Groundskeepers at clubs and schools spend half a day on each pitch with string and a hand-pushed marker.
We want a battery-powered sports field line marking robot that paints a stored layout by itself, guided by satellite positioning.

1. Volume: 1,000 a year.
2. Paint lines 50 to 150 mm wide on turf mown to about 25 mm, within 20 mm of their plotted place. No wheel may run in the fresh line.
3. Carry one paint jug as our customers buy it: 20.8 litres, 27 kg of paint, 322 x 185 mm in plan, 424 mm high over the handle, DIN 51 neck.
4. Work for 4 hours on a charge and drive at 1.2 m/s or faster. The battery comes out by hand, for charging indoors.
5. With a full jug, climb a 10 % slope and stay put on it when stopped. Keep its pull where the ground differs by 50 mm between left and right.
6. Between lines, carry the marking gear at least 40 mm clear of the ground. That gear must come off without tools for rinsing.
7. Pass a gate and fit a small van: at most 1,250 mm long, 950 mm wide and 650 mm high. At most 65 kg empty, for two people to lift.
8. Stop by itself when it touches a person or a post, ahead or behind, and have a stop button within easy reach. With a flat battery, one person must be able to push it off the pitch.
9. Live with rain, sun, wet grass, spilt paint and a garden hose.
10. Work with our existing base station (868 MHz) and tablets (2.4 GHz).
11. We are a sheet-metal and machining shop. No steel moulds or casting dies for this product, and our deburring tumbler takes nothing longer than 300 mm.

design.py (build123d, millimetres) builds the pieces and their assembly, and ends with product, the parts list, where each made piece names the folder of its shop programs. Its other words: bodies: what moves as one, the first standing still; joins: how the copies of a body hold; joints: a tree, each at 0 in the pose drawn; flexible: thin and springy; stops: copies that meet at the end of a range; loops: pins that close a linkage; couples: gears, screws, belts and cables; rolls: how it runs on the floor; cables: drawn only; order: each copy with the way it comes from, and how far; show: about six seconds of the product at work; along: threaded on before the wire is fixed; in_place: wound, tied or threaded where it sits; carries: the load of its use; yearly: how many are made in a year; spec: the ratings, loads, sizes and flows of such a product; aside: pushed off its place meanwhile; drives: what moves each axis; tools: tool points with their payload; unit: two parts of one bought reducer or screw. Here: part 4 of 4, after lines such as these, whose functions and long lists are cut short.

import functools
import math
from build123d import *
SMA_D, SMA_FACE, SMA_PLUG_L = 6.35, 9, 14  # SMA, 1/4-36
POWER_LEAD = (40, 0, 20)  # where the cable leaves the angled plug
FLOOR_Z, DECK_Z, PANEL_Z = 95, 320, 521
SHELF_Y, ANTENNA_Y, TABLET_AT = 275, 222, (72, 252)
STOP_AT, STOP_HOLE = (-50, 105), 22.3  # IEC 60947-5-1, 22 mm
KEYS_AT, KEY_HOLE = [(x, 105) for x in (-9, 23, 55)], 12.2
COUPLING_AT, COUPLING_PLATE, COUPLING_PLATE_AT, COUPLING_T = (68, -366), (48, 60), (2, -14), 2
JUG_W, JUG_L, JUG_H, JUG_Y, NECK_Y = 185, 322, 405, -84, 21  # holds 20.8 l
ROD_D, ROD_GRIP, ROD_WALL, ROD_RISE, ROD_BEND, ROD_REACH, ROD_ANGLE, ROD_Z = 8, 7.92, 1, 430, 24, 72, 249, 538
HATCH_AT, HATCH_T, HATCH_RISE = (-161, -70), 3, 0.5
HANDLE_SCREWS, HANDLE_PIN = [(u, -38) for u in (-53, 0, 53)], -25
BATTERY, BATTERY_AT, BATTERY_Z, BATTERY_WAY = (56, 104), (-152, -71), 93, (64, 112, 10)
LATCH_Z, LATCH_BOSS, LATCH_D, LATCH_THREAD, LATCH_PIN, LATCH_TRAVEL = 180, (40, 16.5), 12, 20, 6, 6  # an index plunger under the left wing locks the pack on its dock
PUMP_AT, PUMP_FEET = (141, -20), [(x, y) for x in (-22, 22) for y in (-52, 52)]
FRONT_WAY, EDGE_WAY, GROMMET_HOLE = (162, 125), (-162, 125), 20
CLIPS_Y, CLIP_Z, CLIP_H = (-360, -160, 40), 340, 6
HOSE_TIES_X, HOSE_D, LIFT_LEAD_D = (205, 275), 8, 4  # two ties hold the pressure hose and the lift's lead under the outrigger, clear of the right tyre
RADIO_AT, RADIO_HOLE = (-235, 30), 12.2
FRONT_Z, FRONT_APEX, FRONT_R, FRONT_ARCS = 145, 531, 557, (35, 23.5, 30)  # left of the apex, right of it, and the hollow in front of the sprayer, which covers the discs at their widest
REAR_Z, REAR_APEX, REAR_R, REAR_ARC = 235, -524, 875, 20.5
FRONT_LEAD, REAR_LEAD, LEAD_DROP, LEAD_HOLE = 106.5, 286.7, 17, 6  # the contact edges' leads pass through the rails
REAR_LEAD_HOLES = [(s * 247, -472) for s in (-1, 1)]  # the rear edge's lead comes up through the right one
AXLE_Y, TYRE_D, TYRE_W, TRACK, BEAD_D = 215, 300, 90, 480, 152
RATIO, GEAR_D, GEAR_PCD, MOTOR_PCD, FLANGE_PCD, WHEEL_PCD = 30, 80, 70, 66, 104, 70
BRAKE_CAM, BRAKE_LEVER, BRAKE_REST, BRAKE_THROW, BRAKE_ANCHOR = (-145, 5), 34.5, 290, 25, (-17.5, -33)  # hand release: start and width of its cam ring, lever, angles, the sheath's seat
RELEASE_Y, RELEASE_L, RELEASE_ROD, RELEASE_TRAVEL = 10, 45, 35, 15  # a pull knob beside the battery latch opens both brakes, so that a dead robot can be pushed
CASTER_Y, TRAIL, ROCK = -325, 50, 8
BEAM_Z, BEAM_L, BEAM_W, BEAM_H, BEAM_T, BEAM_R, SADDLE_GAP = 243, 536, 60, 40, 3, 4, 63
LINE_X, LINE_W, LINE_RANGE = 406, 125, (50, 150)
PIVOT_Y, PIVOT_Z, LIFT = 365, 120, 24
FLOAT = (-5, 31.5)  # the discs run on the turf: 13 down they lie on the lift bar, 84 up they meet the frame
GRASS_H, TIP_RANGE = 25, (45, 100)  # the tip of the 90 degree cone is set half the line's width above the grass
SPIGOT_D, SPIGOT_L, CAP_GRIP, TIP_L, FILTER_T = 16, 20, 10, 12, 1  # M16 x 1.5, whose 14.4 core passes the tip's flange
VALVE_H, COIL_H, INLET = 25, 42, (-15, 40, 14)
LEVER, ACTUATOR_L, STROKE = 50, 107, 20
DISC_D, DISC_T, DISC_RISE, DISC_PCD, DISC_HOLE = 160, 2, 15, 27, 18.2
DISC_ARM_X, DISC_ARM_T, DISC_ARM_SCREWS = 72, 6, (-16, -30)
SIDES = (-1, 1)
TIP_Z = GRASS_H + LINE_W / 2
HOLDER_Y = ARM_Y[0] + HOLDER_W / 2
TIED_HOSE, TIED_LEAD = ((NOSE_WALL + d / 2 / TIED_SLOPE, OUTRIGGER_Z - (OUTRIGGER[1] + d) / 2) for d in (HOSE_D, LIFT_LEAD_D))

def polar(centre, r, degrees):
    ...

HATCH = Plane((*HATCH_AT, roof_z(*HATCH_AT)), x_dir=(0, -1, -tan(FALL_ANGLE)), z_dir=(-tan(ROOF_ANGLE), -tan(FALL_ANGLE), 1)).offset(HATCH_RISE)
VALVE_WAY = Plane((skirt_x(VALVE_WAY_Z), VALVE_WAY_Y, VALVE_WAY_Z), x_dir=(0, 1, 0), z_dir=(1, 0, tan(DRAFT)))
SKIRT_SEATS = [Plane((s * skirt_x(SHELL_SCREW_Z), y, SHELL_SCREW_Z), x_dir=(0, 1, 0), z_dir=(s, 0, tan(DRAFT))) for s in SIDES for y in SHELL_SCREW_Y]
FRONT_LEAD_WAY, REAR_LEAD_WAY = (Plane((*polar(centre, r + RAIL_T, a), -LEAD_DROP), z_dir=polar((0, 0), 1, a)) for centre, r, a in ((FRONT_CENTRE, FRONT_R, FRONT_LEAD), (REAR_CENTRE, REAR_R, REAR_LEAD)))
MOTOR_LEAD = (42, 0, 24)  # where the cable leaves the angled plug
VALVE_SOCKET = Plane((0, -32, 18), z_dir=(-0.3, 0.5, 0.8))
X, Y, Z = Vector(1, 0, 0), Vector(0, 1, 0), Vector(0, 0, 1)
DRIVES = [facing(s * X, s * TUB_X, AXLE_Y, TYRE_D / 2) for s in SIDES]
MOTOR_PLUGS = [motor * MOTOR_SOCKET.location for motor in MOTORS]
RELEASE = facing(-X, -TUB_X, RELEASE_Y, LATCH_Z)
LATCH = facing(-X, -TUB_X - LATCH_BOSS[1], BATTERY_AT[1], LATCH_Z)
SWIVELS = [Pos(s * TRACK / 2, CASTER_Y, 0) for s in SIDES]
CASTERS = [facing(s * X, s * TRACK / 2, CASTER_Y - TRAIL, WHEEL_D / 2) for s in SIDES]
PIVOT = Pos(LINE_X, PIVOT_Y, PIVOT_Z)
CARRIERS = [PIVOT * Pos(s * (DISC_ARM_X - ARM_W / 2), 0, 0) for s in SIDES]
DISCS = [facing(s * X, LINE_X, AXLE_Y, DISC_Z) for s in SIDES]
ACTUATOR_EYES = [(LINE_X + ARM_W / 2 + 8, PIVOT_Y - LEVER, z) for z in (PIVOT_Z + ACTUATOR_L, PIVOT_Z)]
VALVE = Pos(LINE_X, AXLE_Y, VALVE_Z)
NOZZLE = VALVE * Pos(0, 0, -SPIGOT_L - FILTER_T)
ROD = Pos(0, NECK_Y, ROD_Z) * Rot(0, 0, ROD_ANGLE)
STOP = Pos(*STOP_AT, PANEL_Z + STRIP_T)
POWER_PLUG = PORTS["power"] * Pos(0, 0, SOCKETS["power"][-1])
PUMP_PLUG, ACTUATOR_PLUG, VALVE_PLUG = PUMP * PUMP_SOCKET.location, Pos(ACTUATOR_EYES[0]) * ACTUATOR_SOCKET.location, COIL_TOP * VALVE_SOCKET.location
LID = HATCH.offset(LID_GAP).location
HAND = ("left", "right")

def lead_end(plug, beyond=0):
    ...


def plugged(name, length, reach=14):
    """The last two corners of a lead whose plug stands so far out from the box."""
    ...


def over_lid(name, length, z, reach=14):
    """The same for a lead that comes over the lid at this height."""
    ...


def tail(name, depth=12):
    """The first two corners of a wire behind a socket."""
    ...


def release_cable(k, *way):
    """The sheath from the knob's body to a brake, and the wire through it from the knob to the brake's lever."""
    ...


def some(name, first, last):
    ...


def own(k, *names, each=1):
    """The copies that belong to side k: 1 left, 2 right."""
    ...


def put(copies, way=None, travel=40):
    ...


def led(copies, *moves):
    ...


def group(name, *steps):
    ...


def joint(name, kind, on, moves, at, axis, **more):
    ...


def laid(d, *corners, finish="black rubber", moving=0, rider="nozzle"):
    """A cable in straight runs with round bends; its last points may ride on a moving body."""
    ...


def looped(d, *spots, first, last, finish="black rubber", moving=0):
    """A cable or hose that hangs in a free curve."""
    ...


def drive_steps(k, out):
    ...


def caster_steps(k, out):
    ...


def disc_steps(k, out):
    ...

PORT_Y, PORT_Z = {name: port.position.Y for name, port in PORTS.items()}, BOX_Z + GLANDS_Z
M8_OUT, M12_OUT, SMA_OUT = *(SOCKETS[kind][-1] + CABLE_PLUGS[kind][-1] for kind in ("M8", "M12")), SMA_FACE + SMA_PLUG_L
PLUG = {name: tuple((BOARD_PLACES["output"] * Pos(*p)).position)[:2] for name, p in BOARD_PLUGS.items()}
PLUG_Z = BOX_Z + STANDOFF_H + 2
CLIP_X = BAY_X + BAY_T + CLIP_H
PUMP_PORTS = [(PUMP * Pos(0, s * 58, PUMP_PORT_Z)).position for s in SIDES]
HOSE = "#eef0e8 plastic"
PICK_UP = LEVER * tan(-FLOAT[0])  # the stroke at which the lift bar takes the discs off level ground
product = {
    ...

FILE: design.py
    "joints": [
        joint("beam rock", "hinge", "chassis", "caster beam", (0, CASTER_Y, BEAM_Z), Y, range=[-ROCK, ROCK]),
        joint("sprayer lift", "hinge", "chassis", "sprayer arm", PIVOT.position, -X, range=[0, LIFT]),
        joint("disc float", "hinge", "sprayer arm", "disc shaft", PIVOT.position, -X, range=list(FLOAT)),
        joint("nozzle height", "slide", "sprayer arm", "nozzle", PIVOT.position + Y * HOLDER_Y, Z, range=[z - TIP_Z for z in TIP_RANGE], holds_by=["Nozzle thumb screw-1", "Nozzle holder-1"]),
        joint("actuator swing", "hinge", "chassis", "actuator case", ACTUATOR_EYES[0], X, range=[0, 3]),
        joint("actuator stroke", "slide", "actuator case", "actuator rod", ACTUATOR_EYES[1], Z, range=[0, STROKE]),
        joint("emergency stop", "slide", "chassis", "stop head", STOP.position, -Z, range=[0, 5], holds_by=["Emergency stop head-1", "Emergency stop body-1"]),
        joint("brake release", "slide", "chassis", "release knob", RELEASE.position, -X, range=[0, RELEASE_TRAVEL], holds_by=["Brake release knob-1", "Brake release body-1"]),
        joint("battery latch", "slide", "chassis", "battery latch", LATCH.position, -X, range=[0, LATCH_TRAVEL], holds_by=["Battery latch plunger-1", "Battery latch body-1"]),
        joint("battery change", "slide", "chassis", "battery", (*BATTERY_AT, BATTERY_Z), Z, range=[0, 470], comes_out=True, after={"battery latch": LATCH_TRAVEL}, holds_by=["Battery latch plunger-1", "Battery-1"]),
        joint("handle fold", "hinge", "battery", "handle", (LID * Pos(0, HANDLE_PIN, HATCH_T + 2.5)).position, HATCH.x_dir, range=[0, 90], holds_by="hand"),
        *[j for k, (s, hand) in enumerate(zip(SIDES, HAND)) for j in (
            joint(f"{hand} wheel", "hinge", "chassis", f"{hand} wheel", DRIVES[k].position, -X),
            joint(f"{hand} rotor", "hinge", "chassis", f"{hand} rotor", DRIVES[k].position, -X),
            joint(f"{hand} brake lever", "hinge", "chassis", f"{hand} brake lever", (DRIVES[k] * Pos(0, 0, BRAKE_CAM[0])).position, -s * X, range=[0, BRAKE_THROW]),
            joint(f"{hand} swivel", "hinge", "caster beam", f"{hand} fork", SWIVELS[k].position + Z * BEAM_Z, Z),
            joint(f"{hand} caster wheel", "hinge", f"{hand} fork", f"{hand} caster wheel", CASTERS[k].position, -X),
            joint(f"{hand} disc spacing", "slide", "disc shaft", f"{hand} disc arm", CARRIERS[k].position, s * X, range=[(w - LINE_W) / 2 for w in LINE_RANGE], holds_by=[f"Width thumb screw-{k + 1}", "Lift shaft-1"]),
            joint(f"{hand} disc height", "slide", f"{hand} disc arm", f"{hand} stub axle", DISCS[k].position + X * s * DISC_ARM_X, Z, range=[0, DISC_RISE], holds_by=[f"Height thumb screw-{k + 1}", f"Disc arm-{k + 1}"]),
            joint(f"{hand} disc", "hinge", f"{hand} stub axle", f"{hand} disc", DISCS[k].position + X * s * LINE_W / 2, -X))],
    ],
    "stops": [{"joint": "beam rock", "at": -s * ROCK, "between": ["Caster beam-1", f"Bay side-{k}"]} for k, s in enumerate(SIDES, 1)]
    + [{"joint": "disc float", "at": end, "between": pair} for end, pair in zip(FLOAT, (["Disc arm-2", "Lift bar-1"], ["Guide disc-2", "Sprayer frame-1"]))]
    + [{"joint": f"{hand} disc spacing", "at": (w - LINE_W) / 2, "between": [f"Width thumb screw-{k}", "Lift shaft-1"]} for k, hand in enumerate(HAND, 1) for w in LINE_RANGE],
    "loops": [{"between": ["actuator rod", "sprayer arm"], "at": list(ACTUATOR_EYES[1]), "axis": [1, 0, 0]}],
    "couples": [{"follows": f"{hand} rotor", "drive": f"{hand} wheel", "ratio": RATIO, "between": own(k, "Gearbox sun", "Gearbox output"), "unit": True} for k, hand in enumerate(HAND, 1)]
    + [{"follows": f"{hand} brake lever", "drive": "brake release", "ratio": BRAKE_THROW / RELEASE_TRAVEL, "cable": True} for hand in HAND],
    "drives": [
        *[{"joint": f"{hand} wheel", "by": own(k, "Motor stator", "Motor rotor"), "rated": 22, "peak": 40, "speed": 535, "brake": True} for k, hand in enumerate(HAND, 1)],
        {"joint": "actuator stroke", "by": ["Lift actuator case-1", "Lift actuator rod-1"], "rated": 150, "peak": 150, "speed": 15, "brake": True},
    ],
    "rolls": {"along": [0, 1, 0], "wheels": [w for k, hand in enumerate(HAND, 1) for w in ([f"{hand} wheel", f"Drive tyre-{k}"], [f"{hand} caster wheel", f"Caster tread-{k}"])]},
    "tools": [{"on": "Bay floor-1", "at": [0, JUG_Y, FLOOR_Z], "payload_kg": 27}, {"on": "Nozzle tip-1", "at": list(NOZZLE.position - Z * TIP_L), "payload_kg": 0}],
    "carries": [{"on": ["Bay floor-1"], "newtons": 270}],
    "spec": {"size": [850, 1100, 575], "grams": 56000, "volts": 25.9, "watts": 160, "run_hours": 4, "use": "vehicle, outdoor",
             # Water-based paint, and water for rinsing; the two flows are the rigid ends of one circuit, joined by hoses and pump, with the valve open
             "flows": [{"of": "water", "bar": 0, "in": list((ROD * Pos(0, 0, 3 - ROD_RISE)).position), "out": list((ROD * Pos(ROD_REACH + 50, 0, 0)).position), "bore": 5},
                       {"of": "water", "bar": 4, "in": list((VALVE * Pos(INLET)).position - Y * 4), "out": list(NOZZLE.position - Z * 6), "bore": 1}]},
    # Rails
    #   battery, 25.9 V, 27 A at rated load and 46 A for seconds: 50 A fuse in the pack > dock > 2 x 6 mm2 > 60 A plug > fuse holder; lifting the battery out isolates the robot
    #   drive 25.9 V, 40 A fuse > contactor > 6 mm2: both motor drivers (11.5 A rated, 21 A peak each) and nothing else, so the motors can feed no other load
    #   output 25.9 V, 3.5 A, 7.5 A fuse > safety contact 1 > 1 mm2: output board J1
    #   control 25.9 V, from the 5 A control fuse: safety relay and navigation computer, which stay on at a stop
    #     it follows the pack from 21 to 29.4 V, so relay, contactor coil and computer are wide-range types
    #   5 V, 1 A, from the computer: satellite receiver and radio modem
    # Loads and inputs; the output board pulses its loads to a mean of 24 V
    #   each motor, its Hall sensors, encoder and hand release switch: its own driver, by a hybrid cable (3 x 1.5 mm2, signal and brake pairs) with an M16 plug; released by hand, it won't drive
    #   both brakes (0.5 A each): output board J4 > safety contact 2 > the hybrid cables' brake pairs, on free terminals of the drivers
    #   pump (1.7 A): J2; paint valve (0.3 A): J3; lift actuator (0.5 A, limited to 1 A) and its potentiometer, in one cable: J5; each with an M8 plug at the far end
    #   the board's plugs are keyed: J1 is a 2-way VH, J5 a 5-way XH, the computer's link J6 a 3-way XH; the 2-way XH J2 to J4 have one pin-out
    #   stop button (2 NC) and both contact edges: safety relay. Its contacts open with no software: 1 stops pump, valve and lift, 2 breaks the brake coils' own circuit,
    #     3 takes both drivers' torque off, 4 drops the contactor, whose mirror contact bars a reset if it has welded
    #   keys, in the stop button's cable: two to the computer, one to the relay's reset
    #   antennas, by coaxial leads and SMA sockets: satellite to the receiver, radio to the modem, tablet to the computer
    # A lead and its return are drawn as one cable; of the drive rail's single cores in the box, only the plus
    "cables": [
        laid(13, (BATTERY_AT[0], -25, 86), (BATTERY_AT[0], 47, 86), (BATTERY_AT[0], 47, PORT_Z), (POWER_PLUG * Pos(POWER_LEAD)).position),  # battery
        *[laid(9, (s * 87, PORT_Y[f"{hand} motor"], PORT_Z), (s * 170, PORT_Y[f"{hand} motor"], PORT_Z), (s * 170, end.Y, end.Z), end, finish="orange rubber")
          for s, hand, end in zip(SIDES, HAND, [(plug * Pos(MOTOR_LEAD)).position for plug in MOTOR_PLUGS])],  # motors
        *[laid(3, (s * 59, AXLE_Y + 34, 150), (s * 55, AXLE_Y + 34, 150), (s * 48, AXLE_Y + 28, 150)) for s in SIDES],  # brakes
        *[laid(3, (s * 59, AXLE_Y - 33, 150), (s * 27, AXLE_Y - 33, 150), (s * 19, AXLE_Y - 22, 150)) for s in SIDES],  # encoders
        *release_cable(0, (-120, 108, 130), (108, 130), (160, 130), (160, TYRE_D / 2 - BRAKE_ANCHOR[1])),
        *release_cable(1, (-112, 100, TYRE_D / 2 + BRAKE_ANCHOR[1]), (100, TYRE_D / 2 + BRAKE_ANCHOR[1])),
        laid(6, (STOP_AT[0] - 10, STOP_AT[1] + 5, PANEL_Z - 46), (-60, 110, 298), *over_lid("stop", M12_OUT, 298, 21)),  # stop button
        *[laid(2, (x, y, PANEL_Z - 21), (x, y + 5, PANEL_Z - 32 - 5 * k), (STOP_AT[0] + 19, y + 5, PANEL_Z - 32 - 5 * k)) for k, (x, y) in enumerate(KEYS_AT)],  # keys
        laid(4, *[FRONT_LEAD_WAY.offset(a).origin + Z * FRONT_Z for a in (0, -30)], (EDGE_WAY[0], 400, EDGE_WAY[1]), (EDGE_WAY[0], 351, EDGE_WAY[1]), (EDGE_WAY[0], 351, 252),
             (EDGE_WAY[0], 400, 252), *plugged("front edge", M8_OUT)),  # front edge
        laid(4, REAR_LEAD_WAY.origin + Z * REAR_Z, (*REAR_LEAD_HOLES[1], REAR_Z - LEAD_DROP), (*REAR_LEAD_HOLES[1], 246.5), (242, -438, 245), (CLIP_X, -420, 245), (CLIP_X, -415, CLIP_Z),
             (CLIP_X, 70, CLIP_Z), (CLIP_X, 130, 290), *over_lid("rear edge", M8_OUT, 290)),  # rear edge
        laid(4, (RADIO_AT[0] + 14, RADIO_AT[1], 244), (-195, RADIO_AT[1], 244), (-150, 75, 290), *over_lid("radio", SMA_OUT, 290)),  # radio antenna
        laid(4, (0, ANTENNA_Y, PANEL_Z - 14), (0, ANTENNA_Y, 290), *over_lid("satellite", SMA_OUT, 290)),  # satellite antenna
        laid(4, (*TABLET_AT, PANEL_Z - 12), (*TABLET_AT, 290), *over_lid("tablet", SMA_OUT, 290)),  # tablet antenna
        laid(5, lead_end(PUMP_PLUG), lead_end(PUMP_PLUG, 17), (165, 100, PORT_Z), (165, PORT_Y["pump"], PORT_Z), (94, PORT_Y["pump"], PORT_Z), (*PLUG["pump"], PORT_Z), (*PLUG["pump"], PLUG_Z)),  # pump
        # The valve's lead stays in the shell, and is unplugged at both ends; its inner plug, wired on after threading, is reached under the nose
        laid(4, VALVE_WAY.offset(26).origin, VALVE_WAY.offset(-15).origin, (282, 366, 262), (235, 394, 252), *plugged("valve", M8_OUT)),  # valve, inside
        looped(4, VALVE_WAY.offset(26).origin, (345, 306, 286), (366, 256, 296), (385, 216, 252), lead_end(VALVE_PLUG), first=VALVE_WAY.z_dir, last=-VALVE_SOCKET.z_dir, moving=2),  # valve, outside, with slack for the lowest nozzle setting
        laid(LIFT_LEAD_D, (*PLUG["lift"], PLUG_Z), (*PLUG["lift"], PORT_Z), (100, PORT_Y["lift"], PORT_Z), (156, PORT_Y["lift"], PORT_Z), (156, 268, 205), (166, 325, 128), (166, 386, 128), (190, *TIED_LEAD), (290, *TIED_LEAD), (335, 384, 178), (370, 361, 178),
             (482, 361, 178), lead_end(ACTUATOR_PLUG, 17), lead_end(ACTUATOR_PLUG), moving=3, rider="actuator case"),  # lift actuator
        laid(5, (-108, PORT_Y["power"], PORT_Z), (-85, PORT_Y["power"], PORT_Z), finish="red rubber"),  # power socket to fuses
        laid(5, (-39, 131, PORT_Z), (-20, 131, PORT_Z), (-20, 168, PORT_Z), (-42, 168, PORT_Z), finish="red rubber"),  # main fuse to contactor
        *[laid(5, (-62 + s * 9, 176, 247), (-62 + s * 9, 176, 274), (s * 62, 272, 274), (s * 62, 272, 247), finish="red rubber") for s in SIDES],  # contactor to drivers
        laid(4, (-44, 136, 247), (-44, 136, 262), (-42, 202, 262), (-42, 202, 247), finish="red rubber"),  # output fuse to safety contact 1
        laid(4, (-36, 203, 247), (-36, 203, 266), (*PLUG["supply"], 266), (*PLUG["supply"], PLUG_Z), finish="red rubber"),  # safety contact 1 to output board
        laid(3, (*PLUG["brakes"], PLUG_Z), (*PLUG["brakes"], 259), (-37, 214, 259), (-37, 214, 247)),  # J4 to safety contact 2
        *[laid(3, (-42 + 3 * s, 222, 247), (-42 + 3 * s, 222, 259), (s * 45, 272, 259), (s * 45, 272, 247)) for s in SIDES],  # safety contact 2 to the brake pairs
        *[laid(3, (-55 + 3 * s, 222, 247), (-55 + 3 * s, 222, 264), (s * 53, 272, 264), (s * 53, 272, 247)) for s in SIDES],  # safety contact 3 to the drivers
        laid(3, (-78, 178, 247), (-78, 178, 260), (-78, 204, 260), (-78, 204, 247)),  # safety contact 4 to the contactor's coil, and its mirror contact
        laid(3, (-82, 136, 247), (-82, 136, 266), (-86, 212, 266), (-86, 212, 247), finish="red rubber"),  # control fuse to relay
        *[laid(3, *tail(name), (x, 300, z), (x, 225, z), (x, 225, 247)) for name, x, z in (("front edge", -87, 260), ("stop", -80, 260), ("rear edge", -73, 268))],  # sockets to relay
        laid(3, *tail("valve"), (100, 300, 252), (*PLUG["valve"], 266), (*PLUG["valve"], PLUG_Z)),  # valve socket to J3
        laid(2, *tail("radio", SMA_FACE), (-15, 141, 252), (-15, 141, 230)),  # radio socket to modem
        laid(2, *tail("satellite", SMA_FACE), (0, 234, 252), (0, 234, 220)),  # satellite socket to receiver
        laid(2, *tail("tablet", SMA_FACE), (14, 280, 252), (14, 280, 226)),  # tablet socket to computer
        laid(3, (-34, 222, PORT_Z), (-12, 236, PORT_Z), (-12, 256, PORT_Z), (-12, 256, 220)),  # relay to computer
        *[laid(3, (s * 37, 290, PORT_Z), (s * 14, 300, PORT_Z), (s * 14, 328, PORT_Z), (s * 14, 328, 220)) for s in SIDES],  # CAN
        laid(3, (-6, 234, 220), (-6, 234, 233), (-4, 256, 233), (-4, 256, 220)),  # receiver to computer
        laid(3, (-5, 182, 220), (-5, 182, 243), (0, 150, 243), (0, 150, 230)),  # receiver to modem
        laid(3, (12, 256, 220), (12, 256, 236), (*PLUG["link"], 236), (*PLUG["link"], PLUG_Z)),  # computer to output board
        # Hoses: suction from the jug, on to the pump, and pressure along the tub's floor to the valve. The one line has no branch: it is primed and rinsed through the valve, with the tip off
        looped(8, (ROD * Pos(ROD_REACH + 54, 0, 0)).position, (-88, -182, 545), (-112, -275, 530), (-106, -372, 490), (-72, -432, 440), (-20, -456, 400), (38, -444, 360), (64, -412, 338),
               (COUPLING_AT[0], COUPLING_AT[1] - 18, DECK_Z + 14), first=(*polar((0, 0), 1, ROD_ANGLE), 0), last=Y, finish=HOSE),
        looped(8, (*COUPLING_AT, DECK_Z - 9), (78, -372, 293), (100, -376, 289), (138, -340, 295), (PUMP_AT[0], -270, 296), (PUMP_AT[0], -160, 250), (PUMP_AT[0], -125, 160), PUMP_PORTS[0], first=-Z, last=Y, finish=HOSE),
        laid(HOSE_D, PUMP_PORTS[1], PUMP_PORTS[1] + Y * 30, (150, 130, 90), (159.5, 275, 90), (159.5, 335, 123.5), (159.5, 398, 123.5), (183, *TIED_HOSE), (290, *TIED_HOSE), (385, 398, 168), (387, 340, 168), (389, 305, 184),
             *[(VALVE * Pos(INLET)).position + Y * y for y in (22, 0)], finish=HOSE, moving=3),
    ],
    "order": [  # welded groups are coated, and cables and hoses laid, between these steps
        put("Tub-1"), put("Tub front-1", Y), put("Tub rear-1", -Y), put("Battery well-1", Z, 250), put("Well side-1", Z, 280), put("Latch boss-1", -X, 120), put(some("Wheel arch", 1, 2), Z, 100),
        *[step for k in (1, 2) for step in (group(f"cross {k}", put(own(k, "Cross member")), put(own(k, "Mount nut", each=2), -Z)), put(f"@cross {k}", Z, 180))],
        group("deck", put("Bay floor-1"), put("Pocket wall-1", -Z, 90), put("Pocket floor-1", -Z, 90)),
        group("bay", put("Bay side-1"), put("Bay front-1", X), put("@deck", X, 210), put("Beam saddle-1", X, 210), put("Bay side-2", X), put("Rear carrier-1", -Y, 70)),
        put("@bay", Z, 450), put(some("Tail strut", 1, 2), -Z, 60), *[put(own(k, "Flange nut", each=4), -s * X, 10) for k, s in enumerate(SIDES, 1)],
        *[put(own(k, "Shell nut", each=3), -SKIRT_SEATS[3 * k - 1].z_dir, 10) for k in (1, 2)], put(some("Grommet", 1, 2), Y), put("Hose grommet-1", X), put(some("Cable clip", 1, 3), X, 8),
        put("Outrigger-1", Y), put(some("Outrigger screw, thread lock", 1, 4), -Y, 25),
        group("front bumper", put("Front bumper-1"), put("Front rail-1", Y), put("Front contact edge-1", Y)),
        put("@front bumper", Y), put(some("Front bumper screw", 1, 4), Y, 25), led(some("Front bumper nut", 1, 4), -13 * Y, 160 * Z), put("Guard post-1", -Y), put("Post screw, thread lock-1", -Z, 60),
        put("Coupling plate-1", Z), put("Hose coupling-1", Z), led("Coupling nut-1", -12 * Z, -25 * Y, -150 * Z),
        put(["Battery latch body-1", "Battery latch plunger-1"], -X), put(["Brake release body-1", "Brake release knob-1"], -X, 60), led("Brake release nut-1", 50 * X, 400 * Z),
        *drive_steps(1, -X), *drive_steps(2, X),
        group("casters", put("Caster beam-1"), put("Beam bush-1", Y, 70), *caster_steps(1, -X), *caster_steps(2, X)),
        put("@casters", -Z, 220), put("Beam pin-1", -Y, 200), put("Pin circlip-1", Y, 10),
        group("rear bumper", put("Rear bumper-1"), put("Rear rail-1", -Y), put(some("Lead grommet", 1, 2), Z), put("Rear contact edge-1", -Y)),
        put("@rear bumper", -Y, 70), put(some("Bumper pad", 1, 4), Z), put(some("Rear bumper screw, thread lock", 1, 4), Z),
        put("Battery dock-1", Z, 450), put(some("Dock screw", 1, 2), -Z), led(some("Rubber mount", 1, 4), 120 * Z, 400 * Y),
        group("pump", put("Paint pump-1"), put(some("Pump mount", 1, 4), -Z), put(some("Pump foot screw, thread lock", 1, 4), Z, 15)),
        put("@pump", Z, 220), put(some("Pump screw, thread lock", 1, 4), -Z), put("Lead plug-1", Y, 15),
        put("Control strip-1", Z), put(["Emergency stop body-1", "Emergency stop head-1"], Z), put("Emergency stop nut-1", -Z),
        put(some("Push button", 1, 3), Z), put(some("Push button nut", 1, 3), -Z), put("Emergency stop contacts-1", -Z),
        put("Satellite antenna-1", Z), put("Satellite antenna nut-1", -Z), put("Radio antenna-1", Z), put("Radio antenna nut-1", -Z), put("Tablet antenna-1", Z), put("Tablet antenna nut-1", -Z),
        group("electronics", put("Electronics box-1"), put("Box end-1", -Y), put("Box front-1", Y), put("Box rim-1", Z), put(some("Box nut", 1, 8), -Z, 10), put(some("Standoff", 1, 12), -Z),
              put(["Box gland-1", "Vent plug-1", "Power socket-1"], -X), put(some("Box gland", 2, 4), X), put([*some("Gland nut", 1, 2), "Power socket nut-1"], X, 15), put(some("Gland nut", 3, 5), -X, 15),
              put(["Control socket-1", *some("Edge socket", 1, 2), "Shell lead socket-1", *some("Coax socket", 1, 3)], Y), put(["Gland nut-6", *some("Socket nut", 1, 3), *some("Coax nut", 1, 3)], -Y, 15),
              put([*some("Motor driver", 1, 2), "Safety relay-1", "Contactor-1", "Fuse holder-1", "Radio modem-1"], Z, 90), put(some("Unit washer", 1, 12), -Z), put(some("Unit screw, thread lock", 1, 12), -Z),
              put(["Output board-1", "Navigation computer-1", "Satellite receiver-1"], Z, 90), put(some("Board screw", 1, 12), Z, 90)),
        led("@electronics", 110 * Z, 400 * Y), put(some("Mount washer", 1, 4), Z, 90), put(some("Mount screw, thread lock", 1, 4), Z, 90),
        put("Box gasket-1", Z), put("Box lid-1", Z), put(some("Box screw", 1, 8), Z),
        led("Power plug-1", -14 * X, 350 * Z), put(["Control plug-1", *some("Edge plug", 1, 2), *some("Coax plug", 1, 3)], Y),
        {**put(some("Hose tie", 1, 2)), "in_place": "tied"},
        group("shell", put("Shell-1"), put("Hatch frame-1", HATCH.z_dir), put(some("Nut strip", 1, 2), -Z, 320), put(some("Hatch screw", 1, 4), HATCH.z_dir),
              put("Shell grommet-1", VALVE_WAY.z_dir)),
        put("@shell", Z, 350), *[put(own(k, name, each=3), SKIRT_SEATS[3 * k - 1].z_dir) for k in (1, 2) for name in ("Shell washer", "Shell screw")], led("Shell lead plug-1", 49 * Y, -60 * Z, 200 * Y),
        group("hood", put("Sprayer hood-1"), put("Module seat-1", -Z, 90), put(some("Seat screw, thread lock", 1, 4), Z)),
        put("@hood", Z, 25), put(some("Hood screw, thread lock", 1, 2), Y),
        group("sprayer", put("Sprayer frame-1"), put("Lift bush-1", -X, 20), put("Lift bush-2", X, 20), put("Lug bar-1", -Z, 150), put(some("Lug screw", 1, 2), Z),
              group("nozzle arm", put("Nozzle arm-1"), put("Lift bar-1", X, 110), put("Bar screw, thread lock-1", Z)),
              group("nozzle", put(["Paint valve-1", "Valve plug-1"]), put("Nozzle holder-1", X), put(some("Valve screw, thread lock", 1, 2), X), put("Tip filter-1", -Z), put("Nozzle tip-1", -Z), put("Nozzle cap-1", -Z)),
              put("@nozzle arm", -Z, 100), put("@nozzle", -Y), put("Nozzle thumb screw-1", X, 15), put(["Lift actuator case-1", "Lift actuator rod-1"], X, 30), put(some("Shoulder screw", 1, 2), X, 30),
              *disc_steps(1, -X), *disc_steps(2, X), put("Lift shaft-1", X, 230), put("Shaft circlip-1", -X), put("Shaft circlip-2", X),
              put(some("Arm clip", 1, 2), -Z), put(some("Width thumb screw", 1, 2), Z, 15)),
        put("@sprayer", -Z, 180), *[put(own(k, "Knob", "Knob stud"), Z) for k in (1, 2)], put("Lead plug-2", X, 10), put("Valve lead plug-1", VALVE_SOCKET.z_dir, 15), {**put("Cable tie-1"), "in_place": "tied"},
        group("lid", put("Battery lid-1"), put("Lid gasket-1", -HATCH.z_dir)),
        group("battery", put("Battery-1"), put("@lid", Z), put(some("Lid screw", 1, 2), HATCH.z_dir),
              put(["Handle base-1", "Handle bail-1"], HATCH.z_dir), put(some("Handle screw", 1, 3), HATCH.z_dir)),
        {**put("@battery", Z, 490), "aside": {"Battery latch plunger-1": list(-X * LATCH_TRAVEL)}},
        put("Paint jug-1", Z, 500), put("Jug cap-1", Z), put("Suction rod-1", Z, 470), put("Line strainer-1", (*polar((0, 0), 1, ROD_ANGLE), 0), 20),
    ],
    "show": [
        {"move": {"roll": 700, "left disc": 500, "right disc": 500}, "seconds": 1.6, "steady": True},
        {"move": {"actuator stroke": PICK_UP, "disc float": FLOAT[0]}, "seconds": 0.3, "steady": True},
        {"move": {"actuator stroke": STROKE}, "seconds": 1.1, "steady": True},
        {"move": {"roll": 350, "left swivel": 180, "right swivel": -180}, "seconds": 1.1},
        {"move": {"roll": 700, "left swivel": 360, "right swivel": -360, "actuator stroke": PICK_UP}, "seconds": 1.1},
        {"move": {"actuator stroke": 0, "disc float": 0}, "seconds": 0.3, "steady": True},
        {"move": {"roll": 1400, "left disc": 1000, "right disc": 1000}, "seconds": 1.6, "steady": True},
    ],
}
